We supply laying machines to paving contractors, whose crews still place too many pavers by hand. We need a hydraulic paver laying clamp that hangs from the machine's boom, takes a whole layer off the pallet and lays it.

1. Volume: 150 a year. Making cost: 8,000 euros at most, bought parts included.
2. Main layer: twelve concrete pavers of 305 x 305 x 102 mm, three long and four wide. Pavers 60 and 80 mm thick must also work, in layers 800 to 940 mm long and 1,200 to 1,250 mm wide. Rated payload: 400 kg.
3. Rows within a layer differ in length by up to 3 mm. No paver may hang loose.
4. The layer must stay held if the driver lets go of the lever or a supply hose from the machine fails.
5. Close the layer's joints sideways with at least 1 kN a side, within 3 s. Nothing may remain beside the layer when it is laid against its neighbours.
6. The driver must find the laid edge by contact, without measuring. The first row must then be pressed down with at least 1.5 kN.
7. Turn the layer a quarter turn to either hand.
8. Mass: 310 kg at most, complete. Width in transport: 1,850 mm at most. Boom pins: at most 1,450 mm above the underside of a held layer.
9. The boom has two level 30 mm pins, 100 mm apart. It offers three double-acting oil circuits of 20 l/min: two at 180 bar, whose valves shut when released, and one at 90 bar, which then vents to tank. There is no electricity.
10. It lives outdoors in wet sand and cement dust. At most five greasing points.
11. We are a steel fabricator with cutting, folding, machining, welding and painting. Foundries, forges, moulders, platers, grinders, spring makers and hydraulics dealers are within reach.

The designer's answer:

**What the layer asks of the grip**

The layer is lifted by friction at two opposite edges. 400 kg weighs 3.92 kN, so each edge carries 1.96 kN. The joints between pavers must stay pressed shut as well, or the middle row falls out.

One wide jaw would be simplest. But with rows differing by 3 mm it would touch only the longest ones. I use six narrow jaw pairs, 200 mm apart, each with its own cylinder. All six are fed in parallel, so each pushes equally wherever its paver stands.

**Keeping 28 kN out of the frame**

Six rows at 4.75 kN make 28.5 kN. If the main frame closed that force, 330 mm above the jaws, it would bend with 9.4 kNm. Even four 30 x 40 x 3 mm rails would see over 570 MPa. So each row is a closed loop of its own: fixed jaw, telescopic arm, lever, moving jaw. The frame carries none of the grip's force.

The inner arm is 40 x 40 x 4 mm tube. The fixed jaw bites 118 mm below its axis: 4.75 kN x 118 mm = 560 Nm, or about 110 MPa with the pull added. S355 yields only at 355 MPa, but the weld at the jaw post takes this load with every layer, so its fatigue life must be worked out before release.

**A lever instead of a direct cylinder**

A cylinder behind each moving jaw would add about 200 mm of length there. Instead a lever pivots low at the arm's end, and a diagonal cylinder above the arm pushes its top outward. A 25 mm bore at 65 bar gives 3.19 kN. With 193 mm to the cylinder's line and 130 mm to the jaw, that makes 4.75 kN. Each edge then needs a friction coefficient of only 1.96 / 28.5 = 0.07.

The fixed jaws bite 70 mm below the pavers' top and the moving ones 52 mm. A thrust line below mid-height helps to keep the joints' lower edges shut. Jaws are laser-cut wear plate, left bare. Four M10 bolts on disc springs clamp each stem, so jaws can be reset or replaced.

**Holding without the pump**

A reducing valve sets 65 bar, and a pilot-operated check valve shuts the oil in. The 90 bar valve vents both lines when released, so nothing can pilot the check valve open. A 0.16 l accumulator charged to 50 bar holds 160 x (1 - 51/66) = 36 cm³ against leakage, and a gauge shows the held pressure.

A check valve on every cylinder would be safer, but needs six. One in a central block is cheaper, but a hose burst behind it would drop the layer. So every grip cylinder must get its own as well, right at its foot port.

**Changing layer size**

Pinned telescopes would be quicker to set. But a 20 mm hole pitch could use up 20 mm of the jaw's 58 mm travel, which is needed to close a loose layer. An M16 x 2 spindle in each arm sets any length from 719 to 1,050 mm, with a pinned stop at each end. The price is 70 crank turns a row from 800 to 940 mm.

The clamp stands on the layer on two bars and two cranked legs. The bars have two screw positions 35 mm apart: one for 102 mm pavers, one for 60 and 80 mm.

**Side bars that get out of the way**

Bars that slide sideways would still lie between the new layer and its neighbour. Mine swing up through 165°. A cylinder alone can't turn a shaft that far, so it drives a rocker and a link. Its 32 mm bore at 180 bar gives 14.5 kN. With the bar down, the linkage turns this into about 500 Nm, or 1.6 kN at the bar, 309 mm below the pivot. A 400 N gas spring helps to balance each frame.

Each cylinder has its own 0.7 mm throttle discs, so neither takes the other's oil. A throttled outlet raises the rod side to 180 x 32² / (32² - 16²) = 240 bar. The gland's O-ring therefore gets a PTFE back-up ring.

**Finding the edge and pressing down**

The clamp hangs 5° low at the fixed jaws. Four 100 mm acetal wheels run on the laid surface, while the layer's leading edge hangs 16 mm below them and catches the laid edge.

As the jaws open, the same oil line pulls a gate's skids down between and beside the fixed jaws. Its cylinder gives 290 mm² x 9 N/mm² = 2.6 kN. Two return springs take 0.4 kN, and the 15° lean leaves 2.1 kN vertically for four skids, as far as the clamp's weight can hold against it. The springs lift the gate when the line vents. The outer skids reach 570 mm from the middle, inside side bars set for 1,150 mm.

If a jaw sticks to the layer, the full 2.1 kN can act. If it all landed on one inner skid's toe, a 20 mm guide rod would see about 380 MPa, too much for plain C45. Both rods are therefore 25 mm thick, which brings this down to 380 x (20 / 25)³ = 195 MPa. They run in 38 x 6 mm tubes, with the return springs round them.

If the grip is worked while the gate is down, the gate cylinder's rod side can reach 90 x 25² / (25² - 16²) = 152 bar. Its gland therefore gets a back-up ring too, and so do the six grip cylinders' glands, to stay alike.

**Suspension**

A rigid mast would force the clamp's tilt on an uneven pallet. Four short chain legs let it settle. Clamp and payload weigh 678 kg. If two legs took it all, each would carry 3.3 kN, against about 11 kN allowed for 6 mm grade 80 chain. Sliders in rows of holes set the tilt.

The rotator is bought: one-tonne class, 350 Nm. The loaded clamp has roughly 170 kg m², so it reaches 80°/s in under a second.

**How it is made**

At 150 a year, tooling for castings is hard to repay. The frame is sawn tube and laser-cut plate, welded in jigs and powder coated. Linkage holes are reamed in line after welding, because welding pulls them. Seven of the nine cylinders share one bore and its seals.

Linkage pins are hard chromed and run in PTFE-lined bushes without grease. Only the two 25 mm suspension pins have nipples. Valves, fittings, chains, gas springs and seals are bought.

**Hoses, assembly and service**

Six couplers sit on the hanger. Two hoses feed the rotator; four drop beside it with slack for a quarter turn each way.

The frame is welded first, and side cylinders and rockers go in. The six arms are then hung with slack bolts. One shaft is pushed through all levers and lines the arms up before they are tightened. Cylinders, moving jaws, gate, fixed jaws, height legs, side frames, blocks and suspension follow. Pins come out by clip or cotter.

**Check against the brief**

- Cost: not costed, so whether it keeps to 8,000 euros is open until parts, bought items and labour are priced. Stock sections and shared cylinder parts serve it, the six further check valves don't.
- Layers: met by the settings, 719 to 1,050 mm long and 1,150 to 1,380 mm wide. For 60 and 80 mm pavers the moving jaws must also go down on their stems, by up to 25 mm. Otherwise they push only 17 mm below the top, the thrust lies above mid-height, and the joints can open below. On 60 mm pavers only about 9 mm hang below the wheels.
- Payload: grip met by calculation, as it needs a friction coefficient of 0.07 and steel on wet concrete gives roughly 0.3; the whole structure needs a proof load.
- Uneven rows: met for the main layer, where each line of three pavers has at least one jaw pair to itself, with 9 mm of closing travel left. Where smaller pavers put two lines under one 190 mm jaw, it touches only the longer. Those jaws need a yielding face, still to be designed and tested.
- Holding: met for a released lever or failed supply hose. With the central check valve alone, a burst between it and the cylinders would still release the grip. The six further valves need pilot lines and room at the foot ports, both still to be worked out.
- Side closing: about 1.6 kN before friction, until the frame meets its stop, met for 102 mm pavers. On 60 and 80 mm ones the bars touch only the top 19 mm, which must be tested. Time about 2 s by estimate, to be tested. With the bars up, nothing beside the layer reaches below its top, as the lowest parts there, the stop arms, end about 40 mm above it: met.
- Edge finding: to be tested on sand. With the wheels on the laid surface, the front edge of a 102 mm layer still drops 102 - 16 = 86 mm onto the bed when it is released. For a shorter drop, and a deeper catch on 60 mm pavers, the wheels and fixed jaws must sit higher; by how much has to be settled before release.
- Pressing down: missed as a steady force. The cylinder has 2.1 kN to give, but chains can't push. Even with the rear legs standing on the layer, the clamp's weight, 2.5 kN without the roughly 25 kg of hanger, rotator and crossbeam that stay on the boom, acts roughly 290 mm in front of them and the skids' toes about 700 mm, so its front lifts at 2.5 x 290 / 700 = 1.0 kN. For 1.5 kN the legs must move back and ballast must go on above the fixed jaws, both still to be worked out. The sharing between skids must be tested.
- Turning: a quarter turn each way, met; the hoses allow no more. The rotator would turn on and tear them, so it needs a fixed stop at each end. Even then the clamp swings on in its chains, so the four supply hoses must be longer too, and tried at full speed with a layer. The stops must take up to 0.5 x 170 x 1.4² = 167 J, and how to fix them to a bought rotator is still to be worked out.
- Mass: 278 kg as drawn, which leaves 32 kg for the changes still to come. Whether that is enough is open until the ballast is sized. Transport width: 1,730 mm of the 1,850 mm allowed, with the bars set for 1,150 mm layers, met. Boom pins: 1,300 mm at most, with 80 mm pavers, below your 1,450 mm, met.
- Boom and oil supply: two 30 mm eyes 100 mm apart and six couplers for the three circuits, met, without electricity.
- Greasing: two points, where five may be used, met. How long the unsealed linkage bushes last in wet sand must be tested.

The model below still lacks the six further check valves, the rotator stops, the longer supply hoses, the yielding jaw faces, the higher wheels and fixed jaws, and the moved legs with their ballast. Its release must wait for all of these and for the fatigue life of the jaw posts' welds, because people work beside the clamp and your 1.5 kN of pressing force is still missing.

design.py (build123d, millimetres) builds the pieces and their assembly, and ends with product, the parts list, where each made piece names the folder of its shop programs. Its other words: bodies: what moves as one, the first standing still; joins: how the copies of a body hold; joints: a tree, each at 0 in the pose drawn; stops: copies that meet at the end of a range; loops: pins that close a linkage; couples: gears, screws, belts and cables; springs: their two ends; cables: drawn only; order: each copy with the way it comes from, and how far; show: about six seconds of the product at work; stands: false if it is held, hung or bolted down; mounted: what a wall, door or bench holds; carries: the load of its use; yearly: how many are made in a year; spec: the ratings, loads, sizes and flows of such a product; drives: what moves each axis; tools: tool points with their payload. Part 1 of 4:

FILE: design.py
"""Six-row hydraulic paver laying clamp with rotator, side bars and tap-down gate."""

from collections import defaultdict
from math import acos, atan2, cos, degrees, dist, radians, sin, tan

from build123d import *


# Clamp sizes: x from the fixed jaws' edge, y from the middle of the layer, z from the pavers' top.
T5, T6, T8, T10, T13, T16, T19 = 4.76, 6.35, 7.94, 9.53, 12.7, 15.88, 19.05  # stock plate
PAVER, PAVER_HEIGHT = 305, 102
GRIP, LAYER_WIDTH = 3 * PAVER, 4 * PAVER
TILT = 5  # the clamp hangs with its roller side low

# Tubes (width, height, wall, corner radius), round tubes (diameter, wall) and flats (width, thickness; for skids and pads thickness, width)
BEAM, INNER_RAIL, BAR_TUBE = (30, 50, 3, 6), (30, 40, 3, 6), (40, 30, 3, 6)
SQUARE_30, LIGHT_30, SQUARE_35 = (30, 30, 3, 6), (30, 30, 2, 4), (35, 35, 2, 4)
SQUARE_25, SQUARE_20, GATE_TUBE = (25, 25, 2, 4), (20, 20, 2, 4), (35, 35, 3, 6)
OUTER_TUBE, INNER_TUBE, HEIGHT_TUBE = (50, 50, 4, 8), (40, 40, 4, 8), (40, 70, 2, 4)
SOCKET_TUBE, TIE_TUBE, SHAFT_TUBE, EYE_TUBE, BOLT_TUBE, ROD_TUBE = (28, 2.5), (16, 2.5), (25, 2.3), (22, 2.8), (14, 2.5), (22, 2.5)
STEM, CLAMP_FLAT, ROLLER_FLAT, TIE_FLAT = (32, 20), (25, 16), (60, 16), (40, 6)
LIP_FLAT, SKID_FLAT, PAD_FLAT, RED_FLAT = (12, 6), (12, 30), (15, 60), (35, 8)
PIVOT_BAR, COUPLING_BAR, TAP_BAR, STOP_BAR = (32, 32), (25, 25), (30, 36), (20, 20)

# Threads and holes
G14, G14_PITCH, R18, R18_PITCH = 13.16, 1.337, 9.73, 0.907  # ISO 228 G1/4 and ISO 7 Rc1/8 ports
PORT_DEPTH, GALLERY = 12, 6
CLEAR_8, CLEAR_10, CLEAR_12 = 9, 11, 13
PIN, PIN_SEAT = 16, 18  # chromed linkage pins in PTFE-lined ISO 3547 bushes, which take no grease
SHAFT, SHAFT_SEAT = 20, 23  # lever shaft and journals
GUIDE_SIZE, GUIDE_SEAT = 25, 28  # the gate's guide rods
SMALL_PIN, SMALL_HOLE, KING_PIN = 10, 10.2, 25
KING_HEAD, DOWEL, DOWEL_HOLE, DOWEL_AT = 42, (4, 12), 3.97, 17  # a dowel keeps each king pin from turning
COTTER_WIRE, COTTER_HOLE = 5, 5.5  # DIN 11024 size 5, for pins of 20 to 26
NIPPLE, GREASE_HOLE = (8, 1, 8), 3  # DIN 71412 M8 x 1: thread, pitch, depth
PLAY, UNDER_CHROME = 0.05, 0.08  # off a running shaft, and off one that is chromed after grinding
FORK, SMALL_FORK, END_PLAY = 17, 13.7, 1.2  # gaps between twin plates; a pin's play along its axis
CRANK_HEX = 8
CAP_HEADS = {8: (13, 6), 10: (16, 8), 12: (18, 10)}  # ISO 4762: head, key

# Main frame
FRONT_X, REAR_X, FRAME_TOP, BEAM_LENGTH = 305, 930, 295, 1430
BEAM_Z = FRAME_TOP - BEAM[1] / 2
RAIL_START, RAIL_LENGTH = FRONT_X + BEAM[0] / 2, REAR_X - FRONT_X - BEAM[0]
INNER_Y, OUTER_Y = 160, 400
RAIL_Z, OUTER_Z = FRAME_TOP - INNER_RAIL[1] / 2, FRAME_TOP - 15
HOLE_PITCH = 20
RAIL_HOLES = [597 + HOLE_PITCH * k for k in range(11)]
TOWER_X, TOWER_HEIGHT = (390, 575), 125
UPPER_START, UPPER_LENGTH, UPPER_Z = 280, 380, FRAME_TOP + TOWER_HEIGHT + 15
UPPER_TIES = (315, 520)
BALANCE_X, BALANCE_Z, BALANCE_TOP, BALANCE_FEET = (275, 715), 480, 500, (305, 635)
BALANCE_HOLES = [336 + HOLE_PITCH * k for k in range(18)]
SOCKET_Y, SOCKET_LEAN, SOCKET_LENGTH = 243, 35, 135
BOSS, BOSS_LENGTH = 36, 34
STOP_X, RED_X = 410, 785  # in line with the side frames' arms
SHAFT_HANGERS, HANGER_HOLE, HANGER_BRACE = (-OUTER_Y, 0, OUTER_Y), SHAFT + 0.5, (840, 26)  # the brace's foot under the outer rail
PIVOT_HOLE, SHAFT_TIP, LEAD_IN = 20.24, 2, 1  # a 51/64 drill; the shaft's chamfers and the holes' countersinks
HOSE_GUIDE = (6, 27, 38, 12)  # wire, half width, depth and bend radius
PLATE_X, TYPE_PLATE = 530, (60, 26, 0.76)

# Clamp arms
ROWS = [-500 + 200 * k for k in range(6)]
ARM_Z, MOUTH_X, OUTER_LENGTH = 48, RAIL_START - BEAM[0], 598
TAIL_X = MOUTH_X + OUTER_LENGTH
PIVOT = (TAIL_X + T16 + PIVOT_BAR[0] / 2, 78)
INNER_START, INNER_LENGTH, NUT_PLATE = -50, 700, (36, 41)  # the nut guides the arm's inner end
HANGER_WIDTH, HANGER_FOOT, HANGER_RADIUS, TIE_Z, TIE_LENGTH = 60, 14, 5, 115, 1060
CYLINDER_FOOT, STRAP_ROOT, STRAP_WIDTH = (447, 98), (318, 42), 30
BAND_X, BAND_Z, BAND_FLAT, BAND_RADIUS, BAND_RIM = 713, 90, (3, 25), 5, 13
BAND_HOLE = BAND_Z - ARM_Z + OUTER_TUBE[1] / 2
SPINDLE, SPINDLE_PITCH, JOURNAL, SPINDLE_HEAD = 16, 2, 22, (26, 10)
JOURNAL_LENGTH, SPINDLE_GRIP, KEEPER_GROOVE = 39, 18, (16, 6.5)
ARM_SPINDLE, LEG_SPINDLE, STOP_COLLAR = 380, 140, (22, 10)
SPRING_PIN, PIN_ACCESS = (4, 20, 0.8), 8  # ISO 8752: diameter, length, wall; the hole for drill and punch under each outer tube
HEAD_PIN, COLLAR_PIN = SPINDLE_GRIP / 2 - JOURNAL_LENGTH, STOP_COLLAR[1] / 2  # the pins, from the plate's outer face and from the collar's face
LENGTH_RANGE = (GRIP - 1050, TAIL_X + T16 - JOURNAL_LENGTH - INNER_START - INNER_LENGTH - T19)  # grip lengths of 1050 to 720
ARM_STOP = INNER_START + INNER_LENGTH + LENGTH_RANGE[0] - TAIL_X - T16  # the stop collar, from the tail plate's outer face
HEIGHT_BAR, PAD_X, PAD_LENGTH = (-30, 452), -25, 100
PAD_Z, PAD_SCREWS, PAD_SCREW_Z, PAD_HOLE = 31, (-10, 60), 13, 10.5  # the height bars' screws pass under the arms
BAR_DROP, NUT_FLAT = 35, (12, 18)  # a second pair of holes lowers each height bar for pavers 60 and 80 high

# Gripper levers and jaws
LEVER_PIN, LEVER_GAP, LEVER_RANGE = (-108, 165), 53, (-22, 4)
PIVOT_LENGTH = LEVER_GAP - 2
CHEEK_BACK = 34  # from the pivot to the clamp plate
CHEEK_FRONT = ((-134, 146), (18, -80))  # the flanged edge
CHEEK_SHOULDER, CHEEK_KNEE = (-80, 189), (CHEEK_BACK, 14)
FLANGE_SPAN, FLANGE_HEIGHT, FLANGE_RADIUS, FLANGE_LEAD = (8, 158), 20, 7, 2
WEB_LENGTH, LEVER_BOSS = 130, (30, 16)
PAD_RADII, PAD_TOE = (21, 9), (20, -55)  # the doubler round the pivot
CLAMP_PLATE, BOLT_PITCH = (66, 105), (32, 75)
CRANK_SLOT, CRANK_Z, CRANK_WINDOW = 11.1, 52.3, 26  # in line with the spindle when the empty jaws are shut
STEM_SETTING = (-25, 10)  # how far a moving jaw can be lowered and raised
POST_SOCKET, POST_PLAY = 9, 0.4  # an inner arm passes into its post
MOVING_PLATE_Z, FIXED_PLATE_Z = 44, 49.5
MOVING_STEM_X = PIVOT[0] + CHEEK_BACK + T13 + STEM[0] / 2
FIXED_STEM_X = INNER_START - T13 - STEM[0] / 2
MOVING_STEM, FIXED_STEM = (-47, 169), (-51, 166)  # foot and length
JAW_WIDTH, MOVING_JAW, FIXED_JAW, FIXED_HEEL, JAW_DIP = 190, 88, 102, 50, 10
FIXED_WIDTH, FIXED_TRIM = 150, 43  # the skids go down between the fixed jaws and past the end ones
END_TRIM = 22  # off the outer side of the moving end jaws, so that the side bars close on a layer 1150 wide
DISC_PACK = (28, 9.2, 6)  # nested DIN 2093 disc springs: outside, height at 16 kN (9.7 when free), number
ROLLER_AXLE, ROLLER_PLATE = (-198, -18), (-42, 144)
WHEEL, WHEEL_WIDTH, WHEEL_Y, WHEEL_RECESS, AXLE_BODY, AXLE_STUD = 100, 30, 45, (74, 4), 25, 20

# Cylinders, measured along the axis from the foot pin
ROD, EYE_RADIUS, EYE_NECK, CAP_LENGTH, CAP_SPIGOT, CAP_GALLERY = 16, 15, 20, 22, 4, 21
GLAND_HEAD, GLAND_SPIGOT, GLAND_THREAD, GLAND_NOSE, PISTON_LENGTH, ROD_STUD = 12, 46, 13, 20, 22, 18
GLAND_STEP, OIL_GAP = 3, 1.5  # the glands' threads are M28 and M35 x 1.5; oil passes round their noses
SPANNER_HOLES = (4, 3)  # in the gland's head: diameter, depth
PORT_BOSS, HEAD_PORT, PORT_WAY = (18, 9), 36, 4  # the boss's width and height, its distance from the barrel's mouth, the hole through the wall
BARREL_MOUTH = ((GLAND_STEP / 2 - 0.8, 0), (GLAND_STEP / 2 - 0.8, GLAND_THREAD + 3), (0, GLAND_THREAD + 4.6))  # over the bore, depth: the seals' lead-in
SMALL_BORE, LARGE_BORE = 25, 32
BARREL_OUTSIDE = {SMALL_BORE: 32, LARGE_BORE: 40}
GRIP_BARREL, SIDE_BARREL, TAP_BARREL = 208, 169, 177
GRIP_ROD, SIDE_ROD, TAP_ROD, STOP_TUBE = 235, 188.5, 171, 52  # a side cylinder's piston rests on its cap when the frame is up
ROD_SEAL, WIPER, O_RING = (20, 2.5, 3.5), (22, 8, 4), (-20.65, 2.65)  # groove: diameter, start, width
O_RING_DEPTH = 1.6  # of the gland's groove, from the bore
BACK_UP = 1.4  # the back-up ring's thickness, which widens that groove toward the nose
SCARF = (0.2, 30)  # the cut through that ring: gap, angle to its face
PISTON_SEAL, GUIDE_RING = (2, 4, 5), (1.5, 13, 6)  # groove: depth, start, width
PISTON_PINS = (3, 3, 3.75)  # holes for the pin spanner: diameter, depth, from the bore
STUD_SEAL = (12.5, 3)  # recess for the O-ring between piston and rod: diameter, depth
STUD_LEAD = (13.2, 1)  # its lead-in: diameter at the mouth, depth

# Side frames: u is the distance from the middle, to either side
SIDE_PIVOT, SIDE_SWING, SIDE_REACH = (680, BEAM_Z), 165, 320
SIDE_LEAN = 180 - SIDE_SWING
SIDE_SHAFT, PLUG_FLANGE, PLUG_SPIGOT, SLEEVE_SINK = (331, 573), 8, 25, 6
SLEEVE_LENGTH, SLEEVE_BORE, SLEEVE_PLAY = 42, 12.5, 0.25  # the play takes up the welded shaft's run-out
CARRIER, BAR_RODS, BAR = (183, 716), (200, 882), (-160, 1075)
BAR_ROD, BAR_HOLE = (16, 205, 185), 16.5  # M16: its length and its thread
BAR_OFFSET = SIDE_PIVOT[0] + SIDE_REACH * sin(radians(SIDE_LEAN)) - LAYER_WIDTH / 2 - BAR_TUBE[0] / 2
BAR_TAPER, NOSE = 5, 30  # the bars stand further in at the moving jaws
LINK_X, CRANK_PIN, KNEE_PIN, ROCKER_PIVOT = 355, (680, 415), (760, 250), (575, 228)
ROCKER_BELLY, ROCKER_ARM, ROCKER_ANGLE, ROCKER_HUB = (680, 218), 60, 160, (28, 64)
ROCKER_PIN = (ROCKER_PIVOT[0] + ROCKER_ARM * cos(radians(ROCKER_ANGLE)), ROCKER_PIVOT[1] + ROCKER_ARM * sin(radians(ROCKER_ANGLE)))
SIDE_FOOT, STAY_WIDTH, STAY_LUG, STAY_LOW, STAY_ACCESS = (255, 165), 30, 20, 130, 24
POST_Y = ROCKER_PIVOT[0] + 15 - BEAM[1] / 2  # the stop post is deep along u
STRUT_X, STRUT_ANCHOR, STRUT_CRANK, STRUT_ANGLE = 470, (INNER_Y, 375), 65, 150
STRUT_PIN = (SIDE_PIVOT[0] + STRUT_CRANK * cos(radians(STRUT_ANGLE)), SIDE_PIVOT[1] + STRUT_CRANK * sin(radians(STRUT_ANGLE)))
GOOSENECK, STRUT_BARREL, STRUT_ROD = (135, 42), (28, 315), (10, 200)
GOOSENECK_EYE = 16  # radius round its pin
POST_FOOT, STOP_ROOT, STOP_SLOPE, STOP_LENGTH, STOP_FLANGE = 66, 114, 30, 103, (34, 21, 46)
STOP_SCREW = (30, 6, 30)
RED_Z, RED_ROOT, RED_CLAMP_Z, RED_CLAMP = 96, 395, 330, 70
RED_SEAT, RED_SCREWS, RED_SEAT_Z = (76, 30), 27, RED_Z + SQUARE_20[1]

# Tap-down: a is across the gate, h along its guides
GATE_FOOT, GATE_LEAN, GATE_RANGE = (-65, 25), 10, (-105, 0)  # the skids reach 4 below the docking wheels
GATE_BEAM_H, GATE_LENGTH, GATE_LEG_Y, GUIDE_Y = 342, 1160, 555, 200  # the outer skids go down inside the side bars at their narrowest setting
SKID_TOP, SKID_HEEL, SKID_FLAT_LENGTH, SKID_RADIUS, SKID_RISE, SKID_TIP = 30, 22, 130, 40, 32, 70
SKID_MITRE = GATE_LEAN + TILT  # the soles are level when the clamp hangs tilted
GATE_UNDER = GATE_BEAM_H - GATE_TUBE[1] / 2
ROD_SEAT, ROD_SOCKET, SCREW_SOCKET = 25, (SHAFT + 0.5, 3), (19, 12)  # the rods line up in their bushes before they are screwed tight
LEG_FOOT = (SKID_TOP - GATE_FOOT[1]) / cos(radians(GATE_LEAN))
GUIDE_TUBE, GUIDE_WALL, GUIDE_FOOT, BUSH, GUIDE_WIPER = (38, 170), 6, 35, 15, (32, 4)
TAP_FOOT, TAP_HEAD = -56, 308
SPRING_SEAT, SEAT_SPIGOT, SEAT_H = (50, 4), (41.5, 6), 66  # diameter and height of flange and spigot; the lower seat's place
RETURN_SPRING, RETURN_COILS, RETURN_FREE = (49, 3.5), 18, 380  # outside and wire: each lifts 117 N with the gate up and 211 N with it down
RETURN_FITTED = GATE_UNDER - SEAT_H - 2 * SPRING_SEAT[1]
BASE_Z, BASE_X, BASE_Y = ARM_Z + INNER_TUBE[1] / 2, (-105, -47, 14), 232
STIRRUP_X, STIRRUP_BOLTS, STIRRUP_LENGTH, STIRRUP_SPACER = -16, 30, 88, INNER_TUBE[1] + 1
BASE_TOP, BASE_NOTCH = BASE_Z + T13, (-20, 20)  # the notch passes a hose: x and half width
MAST_A, MAST_TOP, MAST_BAR = 42, 330, 660
TAP_BLOCK, TAP_BORES = 56, (12, 42)
THROTTLE, ORIFICE, SIDE_ORIFICE, ROTATOR_ORIFICE = (11.5, 4.8), 1, 0.7, 0.6  # throttle discs, each shut in its port by the fitting

# Height adjusters
HEIGHT_X, HEIGHT_Y, MOUNT_Z, MOUNT_LENGTH = 757, INNER_Y + 15.5 + SQUARE_35[0] / 2, 130, 195
BRIDGE_PINS = 2 * HOLE_PITCH  # to either side of the legs
LEG_LENGTH, LEG_NUT, FOOT_PLATE, FOOT_HOLE = 262, 28, (120, 50), 23
HEIGHT_RANGE = (-80, MOUNT_Z + MOUNT_LENGTH + T16 - JOURNAL_LENGTH - T19 - LEG_LENGTH - T8)
LEG_STOP = T8 + LEG_LENGTH + HEIGHT_RANGE[0] - MOUNT_Z - MOUNT_LENGTH - T16  # the stop collar, from the mounting cap's top

# Hydraulic blocks
VALVE_BLOCK, VALVE_Y, VALVE_PITCH, VALVE_BOLTS = (50, 140, 105), 50, 40, (0, 55)
PILOT_Z, SIDE_Z, NOSE_Z = 87, 66, 41  # level with the cartridges' ports 3, 2 and 1
REDUCER_Y, RISER_Y, RISER, LONG_GALLERY = -VALVE_PITCH, -VALVE_PITCH / 2, 9, 8.5
CARTRIDGE, CAVITY_LANDS = (20, 14, 25), ((17, 46, 27), (15.5, 56, 48))  # M20 x 1.5: thread and bore depths; each reamed step: diameter, depth, depth of its seal
CAVITY_MOUTH, CARTRIDGE_NECK = (21, 3), 17.5  # the recess for the head's O-ring is straight under its lead-in, where ISO 6149 tapers it
CAVITY_LEAD = (21.9, 1.3)  # the lead-in: diameter at the mouth, depth
ACCUMULATOR = (74, 104)
MANIFOLD, MANIFOLD_PITCH, MANIFOLD_ROWS, MANIFOLD_GALLERY, MANIFOLD_BOLT = (45, 110, 48), 28, (11.5, 36.5), 19, (33, 42)
SIDE_BLOCK, SIDE_BLOCK_Y, SIDE_ROWS, SIDE_BOLTS = (40, 60, 86), -125, (47, 73), 32
BLOCK_BOLTS = [y + s * half for y, half in ((-OUTER_Y, MANIFOLD_BOLT[1]), (OUTER_Y, MANIFOLD_BOLT[1]), (SIDE_BLOCK_Y, SIDE_BOLTS / 2)) for s in (-1, 1)] + [VALVE_Y + y for y in VALVE_BOLTS]

# Suspension; heights are above the lowest edge of the pavers
SLIDER_X, SLIDER_Z, SLIDER_BOLTS, CHAIN_X, CHAIN_Y = 506, 540, 30, 49, INNER_Y + T10
EYE_DROP, EYE_SLOT = 22, 10
CHAIN_WIRE, CHAIN_LINK, END_LINK = 6, (18, 8.5), (36, 12)  # EN 818 chain 6 x 18; inside length and width: a shackle's eye passes an end link
CHAIN_LINKS = [END_LINK, *[CHAIN_LINK] * 5, END_LINK]
SHACKLE_WIRE, SHACKLE_JAW, SHACKLE_REACH = 8, 11, 32
SHACKLE_HOLE = SMALL_PIN + 0.5  # a shackle's pin swings freely in a laser-cut hole
LOWER_PINS = round(SLIDER_X * sin(radians(TILT)) + (SLIDER_Z + PAVER_HEIGHT) * cos(radians(TILT)), 1)
UPPER_PINS = LOWER_PINS + 2 * SHACKLE_REACH + sum(length for length, _ in CHAIN_LINKS)
CROSS_RISE, WEB_Y, WEB_HEIGHT = 52, 135, 40
CROSS_PIN = UPPER_PINS + CROSS_RISE
ROTATOR, ROTATOR_Z, ROTATOR_SHAFT, ROTATOR_LUG, HANGER_PIN = (135, 100), 1000, 45, 70, 1144
HANGER_TOP, BOOM_EYES, HANGER_GAP = 200, ((-40, 143), (60, 143)), 72  # two pins hold the hanger fast on the boom
BUNDLE, STRAP, STRAP_PITCH = (128, -58, 1115), (43, 1.5, 11, 8), 33  # two ties squeeze the sleeves of the four supply hoses
COUPLING_SPAN, ROTATOR_PORTS, SUPPLY_PORTS = (-135, 340), (-115, -85), (100, 128, 156, 184)


def sind(angle):
    return sin(radians(angle))


def cosd(angle):
    return cos(radians(angle))


def tand(angle):
    return tan(radians(angle))


def heading(start, end):
    return degrees(atan2(end[1] - start[1], end[0] - start[0]))


def seen_from(origin, point):
    return (point[0] - origin[0], point[1] - origin[1])


def swung(point, pivot, angle):
    radius, angle = dist(pivot, point), heading(pivot, point) + angle
    return (pivot[0] + radius * cosd(angle), pivot[1] + radius * sind(angle))


# Strokes from the gripping pose: the levers open 22 degrees and close 4 more; the side frames swing 165 degrees down
LEVER_TOP = (PIVOT[0] + LEVER_PIN[0], PIVOT[1] + LEVER_PIN[1])
GRIP_STROKE = [round(dist(CYLINDER_FOOT, swung(LEVER_TOP, PIVOT, -angle)) - dist(CYLINDER_FOOT, LEVER_TOP), 1) for angle in LEVER_RANGE]


def side_stroke(swing):
    crank = swung(CRANK_PIN, SIDE_PIVOT, -swing)
    rocker, link, span = dist(ROCKER_PIVOT, KNEE_PIN), dist(CRANK_PIN, KNEE_PIN), dist(ROCKER_PIVOT, crank)
    turn = heading(ROCKER_PIVOT, crank) - degrees(acos((rocker**2 + span**2 - link**2) / (2 * rocker * span))) - heading(ROCKER_PIVOT, KNEE_PIN)
    return round(dist(SIDE_FOOT, swung(ROCKER_PIN, ROCKER_PIVOT, turn)) - dist(SIDE_FOOT, ROCKER_PIN), 2)


SIDE_STROKE, SIDE_SLOPE = side_stroke(SIDE_SWING), heading(SIDE_FOOT, ROCKER_PIN)
STAY_HEEL = swung((-STAY_LUG - BEAM[1] / 2, 0), (0, 0), SIDE_SLOPE)  # the stay tube, seen from the cylinder's foot pin


ON_XY = (Align.CENTER, Align.CENTER, Align.MIN)
X, Y, Z = Vector(1, 0, 0), Vector(0, 1, 0), Vector(0, 0, 1)


def at(x=0, y=0, z=0, up=Z, right=None):
    """A place whose own z points along up and whose own x points along right."""
    right = right or (Y if abs(up.X) > 0.99 else X)
    return Plane(origin=(x, y, z), x_dir=right, z_dir=up).location


# Sections and features that many pieces share


def tube_section(width, height, wall, radius):
    with BuildSketch(mode=Mode.PRIVATE) as section:
        RectangleRounded(width, height, radius)
        RectangleRounded(width - 2 * wall, height - 2 * wall, radius - wall, mode=Mode.SUBTRACT)
    return section.sketch


def ring_section(diameter, wall):
    with BuildSketch(mode=Mode.PRIVATE) as section:
        Circle(diameter / 2)
        Circle(diameter / 2 - wall, mode=Mode.SUBTRACT)
    return section.sketch


def flat_section(width, thickness):
    with BuildSketch(mode=Mode.PRIVATE) as section:
        Rectangle(width, thickness)
    return section.sketch


def half_section(*points):
    """The (radius, z) outline that is revolved about z."""
    return Face(Wire.make_polygon([(r, 0, z) for r, z in points]))


def outline(*corners):
    """A plate's outline through (x, y) or (x, y, corner radius)."""
    face = Face(Wire.make_polygon([c[:2] for c in corners]))
    for x, y, *radius in corners:
        if radius:
            face = face.fillet_2d(radius[0], [face.vertices().sort_by_distance((x, y, 0))[0]])
    return face if face.normal_at().Z > 0 else -face


def strap(start, end, width):
    """Adds a round-ended strap between two points to the open sketch."""
    with Locations(((start[0] + end[0]) / 2, (start[1] + end[1]) / 2)):
        SlotCenterToCenter(dist(start, end), width, rotation=heading(start, end))


def pierce(diameter, *centres):
    """Cuts round holes in the open sketch."""
    with Locations(*centres):
        Circle(diameter / 2, mode=Mode.SUBTRACT)


def bore(diameter, depth, point, along):
    """Drills into the open part from a point."""
    with Locations(Plane(origin=point, z_dir=along)):
        Cylinder(diameter / 2, depth, align=ON_XY, mode=Mode.SUBTRACT)


def cross_holes(diameter, along, *points):
    """Drills right through the open part."""
    for point in points:
        bore(diameter, 200, Vector(point) - along * 100, along)


def port(point, along, size=G14, pitch=G14_PITCH, depth=PORT_DEPTH):
    """A tapped port with the tap's run-out under it."""
    bore(size, depth, point, along)
    bore(round(size - pitch, 1), depth + 3, point, along)


def countersink(diameter, point, along):
    """A lead-in of 45 degrees at a hole of the open part."""
    with Locations(Plane(origin=point, z_dir=along)):
        Cone(diameter / 2 + LEAD_IN, diameter / 2, LEAD_IN, align=ON_XY, mode=Mode.SUBTRACT)


def seal_recess(recess, lead, point, along):
    """A recess in the open part, with a tapered mouth that eases its O-ring in."""
    bore(*recess, point, along)
    with Locations(Plane(origin=point, z_dir=along)):
        Cone(lead[0] / 2, recess[0] / 2, lead[1], align=ON_XY, mode=Mode.SUBTRACT)


def screw_seat(size, near, far):
    """A cap screw's head passes the tube's near wall and bears inside the far one."""
    along = (Vector(far) - Vector(near)).normalized()
    bore(CAP_HEADS[size][0] + 1, dist(near, far) / 2, near, along)
    cross_holes(size + 1, along, far)


def mitre(z, angle, keep):
    """A saw cut through the axis at z, which rises by the angle toward +x."""
    split(bisect_by=Plane(origin=(0, 0, z), z_dir=(-sind(angle), 0, cosd(angle))), keep=keep)


def cut_tube(section, length):
    with BuildPart() as tube:
        extrude(tube_section(*section), length)
    return tube.part


def cut_ring(section, length):
    with BuildPart() as tube:
        extrude(ring_section(*section), length)
    return tube.part


def turned_sleeve(outside, inside, length, lead=0.5):
    with BuildPart() as sleeve:
        extrude(ring_section(outside, (outside - inside) / 2), length)
        chamfer(sleeve.edges().filter_by(GeomType.CIRCLE), lead)
    return sleeve.part


# Main frame


def cross_beam(holes_x, holes_z):
    with BuildPart() as beam:
        extrude(tube_section(*BEAM), BEAM_LENGTH / 2, both=True)
        cross_holes(BOSS, X, (0, 0, -SIDE_PIVOT[0]), (0, 0, SIDE_PIVOT[0]))
        cross_holes(TIE_TUBE[0], X, *[(0, 0, y) for y in holes_x])
        cross_holes(BOLT_TUBE[0], Y, *[(0, 0, y) for y in holes_z])
    return beam.part


def make_front_beam():
    return cross_beam(ROWS, [])


def make_rear_beam():
    return cross_beam([], BLOCK_BOLTS)


def make_front_sleeve():  # keeps a bolt from crushing the beam
    return cut_ring(TIE_TUBE, BEAM[0])


def make_rear_sleeve():
    return cut_ring(BOLT_TUBE, BEAM[1])


def make_bearing_boss():
    return turned_sleeve(BOSS - 0.1, SHAFT_SEAT, BOSS_LENGTH)


def make_inner_rail():
    with BuildPart() as rail:
        extrude(tube_section(*INNER_RAIL), RAIL_LENGTH)
        cross_holes(SMALL_HOLE, X, *[(0, 0, x - RAIL_START) for x in RAIL_HOLES])
    return rail.part


def make_outer_rail():
    return cut_tube(SQUARE_30, RAIL_LENGTH)


def make_tower_post():
    return cut_tube(SQUARE_30, TOWER_HEIGHT)


def make_upper_beam():
    return cut_tube(SQUARE_30, UPPER_LENGTH)


def make_upper_tie():
    return cut_tube(LIGHT_30, 2 * INNER_Y - 30)


def make_balance_plate():
    (left, right), sole, gap = BALANCE_X, UPPER_Z + 15, 6
    with BuildPart() as plate:
        with BuildSketch():
            add(outline((left, sole + gap, 5), (right, sole + gap, 5), (right, BALANCE_TOP, 5), (left, BALANCE_TOP, 5)))
            with Locations(*[(x, sole + gap) for x in BALANCE_FEET]):
                Rectangle(40, 2 * gap)
            pierce(CLEAR_10, *[(x, BALANCE_Z) for x in BALANCE_HOLES])
        extrude(amount=T10 / 2, both=True)
    return plate.part


def make_handle_socket():
    with BuildPart() as socket:
        extrude(ring_section(*SOCKET_TUBE), SOCKET_LENGTH, both=True)
        mitre(0, SOCKET_LEAN, Keep.TOP)
    return socket.part


def make_outrigger():
    return cut_tube(SQUARE_30, ROCKER_PIVOT[0] - OUTER_Y + 8)


def make_stop_post():
    half = BEAM[1] / 2
    with BuildPart() as post:
        extrude(tube_section(*BEAM), OUTER_Z - 15 - POST_FOOT)
        cross_holes(PIN, X, (0, ROCKER_PIVOT[0] - POST_Y, ROCKER_PIVOT[1] - POST_FOOT))
        screw_seat(12, (0, -half, STOP_ROOT - POST_FOOT), (0, half, STOP_ROOT - POST_FOOT))
    return post.part


def make_rear_post():
    with BuildPart() as post:
        extrude(tube_section(*SQUARE_30), OUTER_Z - 15 - RED_SEAT_Z + RED_SEAT[1] / 2)
    return post.part


def make_stop_plate():
    with BuildPart() as plate:
        with BuildSketch():
            RectangleRounded(*RED_SEAT, 4)
            pierce(CLEAR_8, (-RED_SCREWS, 0), (RED_SCREWS, 0))
        extrude(amount=T10 / 2, both=True)
    return plate.part


def make_hose_guide():  # holds the tap-down hoses up under the front beam
    wire, half, depth, radius = HOSE_GUIDE
    with BuildPart() as guide:
        with BuildLine(Plane.YZ):
            FilletPolyline((-half, 0), (-half, -depth), (half, -depth), (half, 0), radius=radius)
        with BuildSketch():
            with Locations((0, -half)):
                Circle(wire / 2)
        sweep()
    return guide.part


def stay_heel():
    """Adds a stay's inner end to the open sketch: the seat of the stay tube, and an arm that hangs from the inner rail. The origin is the side cylinder's foot pin."""
    hook = seen_from(SIDE_FOOT, (INNER_Y, RAIL_Z - INNER_RAIL[1] / 2 - STAY_WIDTH / 2))
    strap(STAY_HEEL, hook, STAY_WIDTH)
    with Locations(hook):
        Rectangle(STAY_WIDTH, STAY_WIDTH / 2, align=(Align.CENTER, Align.MIN))
    with Locations(STAY_HEEL):
        RectangleRounded(BEAM[1] + 14, BEAM[0] + 14, 8, rotation=SIDE_SLOPE)


def make_front_stay():  # ties a side cylinder's foot to the rocker's pivot, so that the thrust doesn't bend the frame
    pivot, top = seen_from(SIDE_FOOT, ROCKER_PIVOT), BEAM_Z + 14 - ROCKER_PIVOT[1]
    with BuildPart() as stay:
        with BuildSketch():
            stay_heel()
            strap(STAY_HEEL, pivot, STAY_WIDTH)
            add(Pos(*pivot) * outline((-20, -20), (20, -20, 15), (20, top, 4), (-20, top, 4)))  # an ear laps the front beam
            pierce(PIN, pivot)
        extrude(amount=T10 / 2, both=True)
    return stay.part


def make_rear_stay():  # laps the stop post from the rocker's pivot down to the stop, and braces it
    pivot, low, rim = seen_from(SIDE_FOOT, ROCKER_PIVOT), STAY_LOW - SIDE_FOOT[1], 22
    post, edge, top = POST_Y - BEAM[1] / 2 - SIDE_FOOT[0], POST_Y + BEAM[1] / 2 - BEAM[3] - SIDE_FOOT[0], pivot[1] + rim
    ear = pivot[0] + rim  # stands out past the post, round the rocker's pin
    with BuildPart() as stay:
        with BuildSketch():
            stay_heel()
            add(outline((STAY_HEEL[0], low), (edge, low, 6), (edge, pivot[1] - 2 * rim, 20), (ear, pivot[1] - rim, 20), (ear, top, 15), (post, top, 20), (STAY_HEEL[0], rim - 6)))
            add(outline((rim + 8, low + rim, 6), (post - 6, low + rim, 12), (post - 6, top - rim - 6, 12), (rim + 8, 2, 6)), mode=Mode.SUBTRACT)
            pierce(PIN, pivot)
            pierce(STAY_ACCESS, (0, 0))  # for the reamer and the foot pin
        extrude(amount=T10 / 2, both=True)
    return stay.part


def make_stay_tube():  # takes a side cylinder's thrust to both stays
    return cut_tube(BEAM, STOP_X + BEAM[0] / 2 - RAIL_START - T10)


def make_stay_lug():
    half = BEAM[0] / 2
    with BuildPart() as lug:
        with BuildSketch():
            add(outline((-STAY_LUG, -half), (half + 2, -half, half - 1), (half + 2, half, half - 1), (-STAY_LUG, half)))
            pierce(PIN, (0, 0))
        extrude(amount=T6 / 2, both=True)
    return lug.part


def shaft_hanger(braced):
    with BuildPart() as hanger:
        with BuildSketch():
            Circle(20)
            with Locations((REAR_X - PIVOT[0] - 3, 0)):
                Rectangle(18, FRAME_TOP - BEAM[1] - PIVOT[1], align=(Align.CENTER, Align.MIN))
            if braced:
                (x, top), width = seen_from(PIVOT, (HANGER_BRACE[0], OUTER_Z - 15)), HANGER_BRACE[1]
                add(outline((-18, 0), (6, 0), (6, 55), (-7, 55), (x + width, top), (x, top)))
            pierce(HANGER_HOLE, (0, 0))
        extrude(amount=T13 / 2, both=True)
        countersink(HANGER_HOLE, (0, 0, T13 / 2), -Z)
    return hanger.part


def make_shaft_hanger():
    return shaft_hanger(braced=False)


def make_braced_hanger():  # takes the docking knocks into an outer rail
    return shaft_hanger(braced=True)


def make_strut_lug():
    top = UPPER_Z - 15 - STRUT_ANCHOR[1]
    with BuildPart() as lug:
        with BuildSketch():
            add(outline((-12, -12, 11), (12, -12, 11), (12, top), (-12, top)))
            pierce(SMALL_HOLE, (0, 0))
        extrude(amount=T5 / 2, both=True)
    return lug.part


def make_type_plate():
    with BuildPart() as plate:
        with BuildSketch():
            RectangleRounded(*TYPE_PLATE[:2], 2)
        extrude(amount=TYPE_PLATE[2] / 2, both=True)
    return plate.part


# Outer arms


ACCESS_AT = OUTER_LENGTH + T16 + HEAD_PIN


def make_outer_tube():
    with BuildPart() as tube:
        extrude(tube_section(*OUTER_TUBE), OUTER_LENGTH)
        bore(PIN_ACCESS, 10, (0, -OUTER_TUBE[1] / 2, ACCESS_AT), Y)
    return tube.part


def make_arm_hanger():
    """Hooks over the front beam; the inner arm passes through its window. Origin at the mouth of the outer tube."""
    top, foot, r = FRAME_TOP - ARM_Z, HANGER_FOOT - ARM_Z, HANGER_RADIUS
    with BuildPart() as hanger:
        extrude(outline((0, foot), (0, top, r), (BEAM[0], top), (BEAM[0], top + T5), (-T5, top + T5, r + T5), (-T5, foot)), HANGER_WIDTH / 2, both=True)
        with BuildSketch(Plane.YZ):
            RectangleRounded(INNER_TUBE[0] + 2, INNER_TUBE[1] + 2, 4)
        extrude(amount=-T5, mode=Mode.SUBTRACT)
        cross_holes(CLEAR_10, X, (0, BEAM_Z - ARM_Z, 0))
        cross_holes(CLEAR_8, X, (0, TIE_Z - ARM_Z, 0))
    return hanger.part


def make_cylinder_strap():
    root = seen_from(CYLINDER_FOOT, STRAP_ROOT)
    with BuildPart() as lug:
        with BuildSketch():
            strap((0, 0), root, STRAP_WIDTH)
            pierce(PIN, (0, 0))
        extrude(amount=T6 / 2, both=True)
    return lug.part


def make_tie_band():
    """Origin under the outer tube."""
    half, r, (t, width) = OUTER_TUBE[0] / 2, BAND_RADIUS, BAND_FLAT
    top = BAND_HOLE + BAND_RIM
    with BuildPart() as band:
        extrude(outline((-half, top), (-half, 0, r), (half, 0, r), (half, top), (half + t, top), (half + t, -t, r + t), (-half - t, -t, r + t), (-half - t, top)), width / 2, both=True)
        cross_holes(CLEAR_10, X, (0, BAND_HOLE, 0))
    return band.part


def make_band_spacer():
    return cut_ring(TIE_TUBE, OUTER_TUBE[0])


def make_tie_spacer():
    return cut_ring(TIE_TUBE, ROWS[1] - ROWS[0] - OUTER_TUBE[0] - 2 * BAND_FLAT[0])


def keeper_plate(width, below, above):
    """Carries a spindle's journal; a set screw from its lower edge runs in the journal's groove."""
    with BuildPart() as plate:
        with BuildSketch():
            add(outline((-width / 2, -below, 4), (width / 2, -below, 4), (width / 2, above, 4), (-width / 2, above, 4)))
            pierce(JOURNAL, (0, 0))
        extrude(amount=T16 / 2, both=True)
        bore(6, below, (0, -below, 0), Y)
    return plate.part


def make_tail_plate():
    return keeper_plate(OUTER_TUBE[0], OUTER_TUBE[1] / 2, PIVOT[1] - ARM_Z + 22)


def make_pivot_block():
    with BuildPart() as block:
        extrude(flat_section(*PIVOT_BAR), PIVOT_LENGTH / 2, both=True)
        cross_holes(PIVOT_HOLE, Z, (0, 0, 0))
        countersink(PIVOT_HOLE, (0, 0, PIVOT_LENGTH / 2), -Z)
    return block.part


def make_tie_flat():
    with BuildPart() as flat:
        extrude(flat_section(*TIE_FLAT), TIE_LENGTH / 2, both=True)
        cross_holes(CLEAR_8, Y, *[(0, 0, y) for y in ROWS])
    return flat.part


LEVER_HALF = LEVER_GAP / 2 + LEVER_BOSS[1]
SHAFT_HALF = ROWS[-1] + LEVER_HALF + END_PLAY
SHAFT_SPACER = round((ROWS[1] - ROWS[0]) / 2 - LEVER_HALF - T13 / 2 - 1.5, 1)


def make_lever_shaft():
    with BuildPart() as shaft:
        Cylinder((SHAFT - UNDER_CHROME) / 2, 2 * SHAFT_HALF)
        chamfer(shaft.edges().filter_by(GeomType.CIRCLE), SHAFT_TIP)
        for s in (-1, 1):
            bore(10, 22, (0, 0, s * SHAFT_HALF), Z * -s)
            bore(8.5, 27, (0, 0, s * SHAFT_HALF), Z * -s)
    return shaft.part


def make_shaft_spacer():
    return cut_ring(SHAFT_TUBE, SHAFT_SPACER)


def spindle_head(pulled):
    """Origin on the plate's outer face. The crank's hexagon is on top, and the threaded rod is screwed and pinned into the tail.
    The thrust collar lies outside the plate on a spindle that is pulled, and inside on one that is pushed."""
    r, collar, height, (groove, width) = JOURNAL / 2 - PLAY, SPINDLE_HEAD[0] / 2, SPINDLE_HEAD[1], KEEPER_GROOVE
    near, far, tail = -(T16 - width) / 2, -(T16 + width) / 2, -JOURNAL_LENGTH
    if pulled:
        top, bottom = [(collar - 1, height), (collar, height - 1), (collar, 0), (r, 0)], [(r, tail + 0.5), (r - 0.5, tail)]
    else:
        top, bottom = [(r - 1, height), (r, height - 1)], [(r, -T16), (collar, -T16), (collar, tail + 0.5), (collar - 0.5, tail)]
    with BuildPart() as spindle:
        revolve(half_section((0, height), *top, (r, near), (groove / 2, near), (groove / 2, far), (r, far), *bottom, (0, tail)), Axis.Z)
        bore(SPINDLE, SPINDLE_GRIP + 1, (0, 0, tail), Z)
        bore(SPINDLE - SPINDLE_PITCH, SPINDLE_GRIP + 4.5, (0, 0, tail), Z)
        cross_holes(SPRING_PIN[0], Y, (0, 0, HEAD_PIN))
        bore(CRANK_HEX, height + 2, (0, 0, height), -Z)
        with BuildSketch(Plane.XY.offset(height)):
            RegularPolygon(CRANK_HEX / 2 + 0.05, 6, major_radius=False)
        extrude(amount=-height + 1, mode=Mode.SUBTRACT)
    return spindle.part


def make_length_spindle_head():
    return spindle_head(pulled=True)


def make_height_spindle_head():
    return spindle_head(pulled=False)


def make_stop_collar():  # pinned on a spindle's free end, it keeps the nut from running off
    with BuildPart() as collar:
        extrude(ring_section(STOP_COLLAR[0], (STOP_COLLAR[0] - SPINDLE) / 2), STOP_COLLAR[1])
        chamfer(collar.edges().filter_by(GeomType.CIRCLE).group_by(SortBy.RADIUS)[-1], 0.5)
        cross_holes(SPRING_PIN[0], Y, (0, 0, COLLAR_PIN))
    return collar.part


# Inner arms, jaws and docking rollers


def make_inner_tube():
    return cut_tube(INNER_TUBE, INNER_LENGTH + POST_SOCKET)


def nut_plate(width, height):
    with BuildPart() as nut:
        with BuildSketch():
            RectangleRounded(width, height, 4)
            pierce(SPINDLE, (0, 0))
        extrude(amount=T19 / 2, both=True)
    return nut.part


def make_arm_nut():
    return nut_plate(*NUT_PLATE)


JAW_BOLTS = [(i * BOLT_PITCH[0] / 2, k * BOLT_PITCH[1] / 2) for k in (-1, 1) for i in (-1, 1)]


def make_clamp_plate():
    with BuildPart() as plate:
        with BuildSketch():
            RectangleRounded(*CLAMP_PLATE, 5)
            pierce(10, *JAW_BOLTS)
            pierce(CRANK_WINDOW, (0, 0))
        extrude(amount=T13 / 2, both=True)
    return plate.part


def make_jaw_post():
    """The arm lies on the floor of its window and is welded on both faces."""
    width, height, _, radius = INNER_TUBE
    with BuildPart() as post:
        with BuildSketch():
            RectangleRounded(*CLAMP_PLATE, 5)
            pierce(10, *JAW_BOLTS)
            with Locations((0, ARM_Z + POST_PLAY / 2 - FIXED_PLATE_Z)):
                RectangleRounded(width + POST_PLAY, height + POST_PLAY, radius - 1, mode=Mode.SUBTRACT)
        extrude(amount=T13 / 2, both=True)
    return post.part


BAR_SETTINGS = [(PAD_SCREW_Z + drop - HEIGHT_TUBE[1] / 2, x - HEIGHT_BAR[0]) for drop in (0, BAR_DROP) for x in PAD_SCREWS]


def make_height_bar():  # the wall toward the arm is drilled
    with BuildPart() as bar:
        extrude(tube_section(*HEIGHT_TUBE), HEIGHT_BAR[1])
        for y, z in BAR_SETTINGS:
            bore(PAD_HOLE, 10, (-HEIGHT_TUBE[0] / 2, y, z), X)
    return bar.part


def make_red_height_bar():
    with BuildPart() as bar:
        add(make_height_bar())
        mirror(about=Plane.YZ, mode=Mode.REPLACE)
    return bar.part


def make_height_pad():
    with BuildPart() as pad:
        extrude(flat_section(*PAD_FLAT), PAD_LENGTH)
        cross_holes(PAD_HOLE, X, *[(0, PAD_SCREW_Z - PAD_Z, x - PAD_X) for x in PAD_SCREWS])
    return pad.part


def make_nut_bar():  # lies inside a height bar
    with BuildPart() as bar:
        extrude(flat_section(*NUT_FLAT), PAD_LENGTH)
        cross_holes(10, X, *[(0, 0, x - PAD_X) for x in PAD_SCREWS])
    return bar.part


def make_fixed_stem():
    with BuildPart() as stem:
        extrude(flat_section(*STEM), FIXED_STEM[1], both=True)
        mitre(0, -JAW_DIP, Keep.TOP)
    return stem.part


def fixed_plate(trim):
    """The gripping edge lies along y at x = 0; the trim comes off the side at +y."""
    half = FIXED_WIDTH / 2
    with BuildPart() as jaw:
        extrude(outline((0, -half, 2), (0, half - trim, 2), (-14, half - trim, 5), (-FIXED_JAW, FIXED_HEEL / 2, 5), (-FIXED_JAW, -FIXED_HEEL / 2, 5), (-14, -half, 5)), T10 / 2, both=True)
    return jaw.part


def make_fixed_jaw():
    return fixed_plate(0)


def make_fixed_end_jaw():
    return fixed_plate(FIXED_TRIM)


CRANK_ENDS = [CRANK_Z - MOVING_STEM[0] - setting for setting in STEM_SETTING]


def make_moving_stem():
    with BuildPart() as stem:
        extrude(flat_section(*STEM), MOVING_STEM[1])
        with BuildSketch(Plane.YZ):  # the crank reaches the spindle through the slot at every setting of the jaw
            strap(*[(0, z) for z in CRANK_ENDS], CRANK_SLOT)
        extrude(amount=STEM[0], both=True, mode=Mode.SUBTRACT)
    return stem.part


def moving_plate(width):
    with BuildPart() as jaw:
        with BuildSketch():
            RectangleRounded(MOVING_JAW, width, 3, align=(Align.MIN, Align.CENTER))
        extrude(amount=T10 / 2, both=True)
    return jaw.part


def plate_lip(width):
    with BuildPart() as lip:
        extrude(flat_section(*LIP_FLAT), width / 2 - 4, both=True)
    return lip.part


def make_moving_jaw():
    return moving_plate(JAW_WIDTH)


def make_moving_end_jaw():
    return moving_plate(JAW_WIDTH - END_TRIM)

def make_jaw_lip():
    return plate_lip(JAW_WIDTH)


def make_end_jaw_lip():
    return plate_lip(JAW_WIDTH - END_TRIM)


def make_clamp_bar():
    with BuildPart() as bar:
        extrude(flat_section(*CLAMP_FLAT), BOLT_PITCH[0], both=True)
        cross_holes(CLEAR_10, Y, (0, 0, -BOLT_PITCH[0] / 2), (0, 0, BOLT_PITCH[0] / 2))
    return bar.part


def make_roller_plate():
    """Takes the place of two clamp bars; the second set of holes lowers the rollers with the jaws, for pavers 120 high."""
    with BuildPart() as plate:
        extrude(flat_section(*ROLLER_FLAT), ROLLER_PLATE[1] + HOLE_PITCH)
        cross_holes(CLEAR_10, Y, *[(y, 0, FIXED_PLATE_Z + z + step - ROLLER_PLATE[0]) for y, z in JAW_BOLTS for step in (0, HOLE_PITCH)])
    return plate.part


def make_roller_arm():
    reach = FIXED_STEM_X - STEM[0] / 2 - ROLLER_FLAT[1] - ROLLER_AXLE[0]
    low = ROLLER_PLATE[0] + 5 - ROLLER_AXLE[1]
    with BuildPart() as arm:
        with BuildSketch():
            add(outline((-22, -22, 20), (reach, low), (reach, low + 28), (40, 22, 30), (-22, 22, 20)))
            pierce(AXLE_BODY + 0.2, (0, 0))
        extrude(amount=T13 / 2, both=True)
    return arm.part


HUB_HALF = WHEEL_WIDTH / 2 - WHEEL_RECESS[1]
AXLE_SHOULDER, AXLE_SEAT = WHEEL_Y - HUB_HALF - 0.3, WHEEL_Y + HUB_HALF + 0.3


def make_roller_axle():
    tip, land, r = AXLE_SEAT + AXLE_STUD, AXLE_SEAT + 2, PIN / 2 - 0.1  # the land centres a washer
    half = [(AXLE_BODY / 2, AXLE_SHOULDER - 0.5), (AXLE_BODY / 2 - 0.5, AXLE_SHOULDER), (r, AXLE_SHOULDER), (r, AXLE_SEAT), (6, AXLE_SEAT), (6, land),
            (4.6, land), (4.6, land + 3), (6, land + 3), (6, tip - 1), (5, tip), (0, tip)]
    with BuildPart() as axle:
        revolve(half_section(*half, *[(r, -z) for r, z in reversed(half)]), Axis.Z)
    return axle.part


def make_wheel():
    (rim, depth), half, r = WHEEL_RECESS, WHEEL_WIDTH / 2, WHEEL / 2
    side = [(PIN / 2, HUB_HALF - 0.5), (PIN / 2 + 0.5, HUB_HALF), (rim / 2 - depth, HUB_HALF), (rim / 2, half), (r - 3, half), (r, half - 3)]
    with BuildPart() as wheel:
        revolve(half_section(*side, *[(r, -z) for r, z in reversed(side)]), Axis.Z)
    return wheel.part


# Gripper levers

FLANGE_PLACE = Location((*CHEEK_FRONT[0], 0), heading(*CHEEK_FRONT))  # x down the flanged edge, y into the cheek


def cheek_outline():
    with BuildSketch(mode=Mode.PRIVATE) as cheek:
        add(outline(CHEEK_FRONT[0], (*CHEEK_FRONT[1], 5), (CHEEK_BACK, CHEEK_FRONT[1][1]), CHEEK_KNEE, (*CHEEK_SHOULDER, 20), (CHEEK_FRONT[0][0], CHEEK_SHOULDER[1], 22)))
        pierce(LEVER_BOSS[0] + 0.2, (0, 0))
        pierce(PIN, LEVER_PIN)
    return cheek.sketch


def make_near_cheek():
    """Origin at the pivot on the inner face; the flange stands outward."""
    r, (start, end) = FLANGE_RADIUS, FLANGE_SPAN
    top, wall = T5 + FLANGE_HEIGHT, -r - FLANGE_LEAD
    with BuildPart() as cheek:
        extrude(cheek_outline(), T5)
        flange = outline((0, 0), (0, T5), (wall, T5, r), (wall, top), (wall - T5, top), (wall - T5, 0, r + T5))
        extrude(FLANGE_PLACE * Plane.YZ.offset(start).location * flange, end - start)
    return cheek.part


def make_far_cheek():
    with BuildPart() as cheek:
        add(make_near_cheek())
        mirror(about=Plane.XY, mode=Mode.REPLACE)
    return cheek.part


def make_lever_web():
    with BuildPart() as web:
        extrude(flat_section(WEB_LENGTH, LEVER_GAP), T5 / 2, both=True)
    return web.part


def make_lever_pad():
    """Doubles a cheek from the pivot down to the clamp plate."""
    (big, small), length = PAD_RADII, dist((0, 0), PAD_TOE)
    axis, spread = heading((0, 0), PAD_TOE), degrees(acos((big - small) / length))
    rim = lambda centre, radius, side: swung((centre[0] + radius, centre[1]), centre, axis + side * spread)
    with BuildPart() as pad:
        with BuildSketch():
            with BuildLine():
                Line(rim((0, 0), big, 1), rim(PAD_TOE, small, 1))
                ThreePointArc(rim(PAD_TOE, small, 1), rim(PAD_TOE, small, 0), rim(PAD_TOE, small, -1))
                Line(rim(PAD_TOE, small, -1), rim((0, 0), big, -1))
                ThreePointArc(rim((0, 0), big, -1), rim((0, 0), big, 180 / spread), rim((0, 0), big, 1))
            make_face()
            pierce(LEVER_BOSS[0] + 0.2, (0, 0))
        extrude(amount=T5 / 2, both=True)
    return pad.part


def make_lever_boss():
    return turned_sleeve(LEVER_BOSS[0], SHAFT_SEAT, LEVER_BOSS[1])


EYE_PLAY = 1.5


def make_foot_spacer():
    return cut_ring(EYE_TUBE, round((OUTER_TUBE[0] - T16 - EYE_PLAY) / 2, 1))


def make_head_spacer():
    return cut_ring(EYE_TUBE, round((LEVER_GAP - T16 - EYE_PLAY) / 2, 1))


# Cylinders


def make_cylinder_eye():
    with BuildPart() as eye:
        with BuildSketch():
            Circle(EYE_RADIUS)
            Rectangle(ROD + 6, EYE_NECK, align=(Align.CENTER, Align.MIN))
            pierce(PIN_SEAT, (0, 0))
        extrude(amount=T16 / 2, both=True)
    return eye.part


def cylinder_cap(size):
    r, spigot, top = BARREL_OUTSIDE[size] / 2, size / 2 - 0.1, CAP_LENGTH + CAP_SPIGOT
    with BuildPart() as cap:
        revolve(half_section((0, 0), (r - 1, 0), (r, 1), (r, CAP_LENGTH), (spigot, CAP_LENGTH), (spigot, top - 0.5), (spigot - 0.5, top), (0, top)), Axis.Z)
        bore(GALLERY, CAP_GALLERY, (0, 0, top), -Z)
        port((r, 0, CAP_LENGTH / 2), -X, R18, R18_PITCH, r - 5)
    return cap.part


def cylinder_barrel(size, length):
    """Honed tube; the gland screws into its far end."""
    with BuildPart() as barrel:
        extrude(ring_section(BARREL_OUTSIDE[size], (BARREL_OUTSIDE[size] - size) / 2), length)
        revolve(half_section((size / 4, length), *[(size / 2 + r, length - depth) for r, depth in BARREL_MOUTH]), Axis.Z, mode=Mode.SUBTRACT)
        bore(size + GLAND_STEP, GLAND_THREAD + 0.5, (0, 0, length), -Z)
        bore(PORT_WAY, size, (0, 0, length - HEAD_PORT), X)
    return barrel.part


def port_boss_outline(size):
    r, (width, height) = BARREL_OUTSIDE[size] / 2, PORT_BOSS
    with BuildSketch(mode=Mode.PRIVATE) as saddle:
        add(outline((0, -width / 2), (r + height, -width / 2, 2), (r + height, width / 2, 2), (0, width / 2)))
        Circle(r, mode=Mode.SUBTRACT)
    return saddle.sketch


def port_boss(size):
    """Origin on the barrel's axis. It is welded on in line with the cap's port, so the gland may end at any angle."""
    with BuildPart() as boss:
        extrude(port_boss_outline(size), T19 / 2, both=True)
        cross_holes(R18, X, (0, 0, 0))
    return boss.part


def cylinder_gland(size):
    """Origin at the shoulder. Oil passes from the barrel's port round the nose to the piston."""
    r, head, low = size / 2, BARREL_OUTSIDE[size] / 2, -GLAND_SPIGOT
    ring, ring_top, root = O_RING[0] - BACK_UP, sum(O_RING), r - O_RING_DEPTH
    crest, nose, land = r + GLAND_STEP / 2, r - OIL_GAP, low + GLAND_NOSE
    with BuildPart() as gland:
        revolve(half_section((0, low), (nose - 0.5, low), (nose, low + 0.5), (nose, land), (r - PLAY, land + 2), (r - PLAY, ring), (root, ring), (root, ring_top), (r - PLAY, ring_top), (r - PLAY, -GLAND_THREAD),
                             (crest, 1.5 - GLAND_THREAD), (crest, -3), (crest - 1.2, -3), (crest - 1.2, 0), (head, 0), (head, GLAND_HEAD - 1), (head - 1, GLAND_HEAD), (0, GLAND_HEAD)), Axis.Z)
        cross_holes(ROD, Z, (0, 0, 0))
        for diameter, start, width in (ROD_SEAL, WIPER):
            bore(diameter, width, (0, 0, start), Z)
        for s in (-1, 1):
            bore(*SPANNER_HOLES, (0, s * head, GLAND_HEAD / 2), Y * -s)
    return gland.part


def cylinder_piston(size):
    r = size / 2 - 0.15
    with BuildPart() as piston:
        Cylinder(r, PISTON_LENGTH, align=ON_XY)
        chamfer(piston.edges().filter_by(GeomType.CIRCLE), 0.5)
        for depth, start, width in (PISTON_SEAL, GUIDE_RING):
            revolve(half_section((size / 2 - depth, start), (size, start), (size, start + width), (size / 2 - depth, start + width)), Axis.Z, mode=Mode.SUBTRACT)
        cross_holes(12, Z, (0, 0, 0))
        seal_recess(STUD_SEAL, STUD_LEAD, (0, 0, PISTON_LENGTH), -Z)
        for s in (-1, 1):
            bore(*PISTON_PINS[:2], (s * (size / 2 - PISTON_PINS[2]), 0, 0), Z)
    return piston.part


def cylinder_rod(length):
    """Origin at the shoulder that the piston screws against."""
    r = (ROD - UNDER_CHROME) / 2
    with BuildPart() as rod:
        revolve(half_section((0, -ROD_STUD), (5, -ROD_STUD), (6, 1 - ROD_STUD), (6, -3), (4.6, -3), (4.6, 0), (r - 0.5, 0), (r, 1.5), (r, length), (0, length)), Axis.Z)
    return rod.part


def make_small_cap():
    return cylinder_cap(SMALL_BORE)


def make_large_cap():
    return cylinder_cap(LARGE_BORE)


def make_grip_barrel():
    return cylinder_barrel(SMALL_BORE, GRIP_BARREL)


def make_side_barrel():
    return cylinder_barrel(LARGE_BORE, SIDE_BARREL)


def make_tap_barrel():
    return cylinder_barrel(SMALL_BORE, TAP_BARREL)


def make_small_port_boss():
    return port_boss(SMALL_BORE)


def make_large_port_boss():
    return port_boss(LARGE_BORE)


def make_small_gland():
    return cylinder_gland(SMALL_BORE)


def make_large_gland():
    return cylinder_gland(LARGE_BORE)


def make_small_piston():
    return cylinder_piston(SMALL_BORE)


def make_large_piston():
    return cylinder_piston(LARGE_BORE)


def make_grip_rod():
    return cylinder_rod(GRIP_ROD)


def make_side_rod():
    return cylinder_rod(SIDE_ROD)


def make_tap_rod():
    return cylinder_rod(TAP_ROD)


def make_stop_tube():
    return cut_ring(EYE_TUBE, STOP_TUBE)


# Pins; the origin is under the head, and the shank points to -z

CLIPS = {PIN: (12, 23, 1.3), SMALL_PIN: (8, 16, 1.0)}  # DIN 6799: groove, outside, thickness
GRIP_SPAN, LINK_SPAN, ROCKER_SPAN, STRUT_SPAN = 64, 31, STOP_X + BEAM[0] / 2 + T10 - RAIL_START + END_PLAY, 24.2
BRIDGE_SPAN, CROSS_SPAN, HANGER_SPAN, COTTER_AT, COTTER_END = 38, 108, 91.5, 2.8, 12
PIN_SHANK = {PIN: PIN - UNDER_CHROME, SMALL_PIN: SMALL_PIN - PLAY}


def clip_pin(size, span):
    r, (groove, _, clip) = PIN_SHANK[size] / 2, CLIPS[size]
    past = -span - clip - 0.05
    with BuildPart() as pin:
        revolve(half_section((0, 4), (r + 2, 4), (r + 3, 3), (r + 3, 0), (r, 0), (r, -span), (groove / 2, -span), (groove / 2, past), (r, past), (r, past - 2.2), (r - 0.8, past - 3), (0, past - 3)), Axis.Z)
    return pin.part


def king_pin(span):
    r, head, tip = KING_PIN / 2 - PLAY, KING_HEAD / 2, -span - COTTER_END
    with BuildPart() as pin:
        revolve(half_section((0, 5), (head - 1, 5), (head, 4), (head, 0), (r, 0), (r, tip + 1), (r - 1, tip), (0, tip)), Axis.Z)
        cross_holes(COTTER_HOLE, X, (0, 0, -span - COTTER_AT))
        bore(DOWEL[0] + 0.2, 5, (DOWEL_AT, 0, 0), Z)
        bore(NIPPLE[0], NIPPLE[2], (0, 0, 5), -Z)
        bore(NIPPLE[0] - NIPPLE[1], 5 + span / 2 + GREASE_HOLE, (0, 0, 5), -Z)
        cross_holes(GREASE_HOLE, Y, (0, 0, -span / 2))  # grease comes out at the sides, where the pin bears least
    return pin.part


def make_grip_pin():
    return clip_pin(PIN, GRIP_SPAN)


def make_link_pin():
    return clip_pin(PIN, LINK_SPAN)


def make_rocker_pin():
    return clip_pin(PIN, ROCKER_SPAN)


def make_strut_pin():
    return clip_pin(SMALL_PIN, STRUT_SPAN)


def make_bridge_pin():
    return clip_pin(SMALL_PIN, BRIDGE_SPAN)


def make_crossbeam_pin():
    return king_pin(CROSS_SPAN)


def make_hanger_pin():
    return king_pin(HANGER_SPAN)


# Side frames


def make_side_shaft():
    return cut_tube(SQUARE_30, SIDE_SHAFT[1])
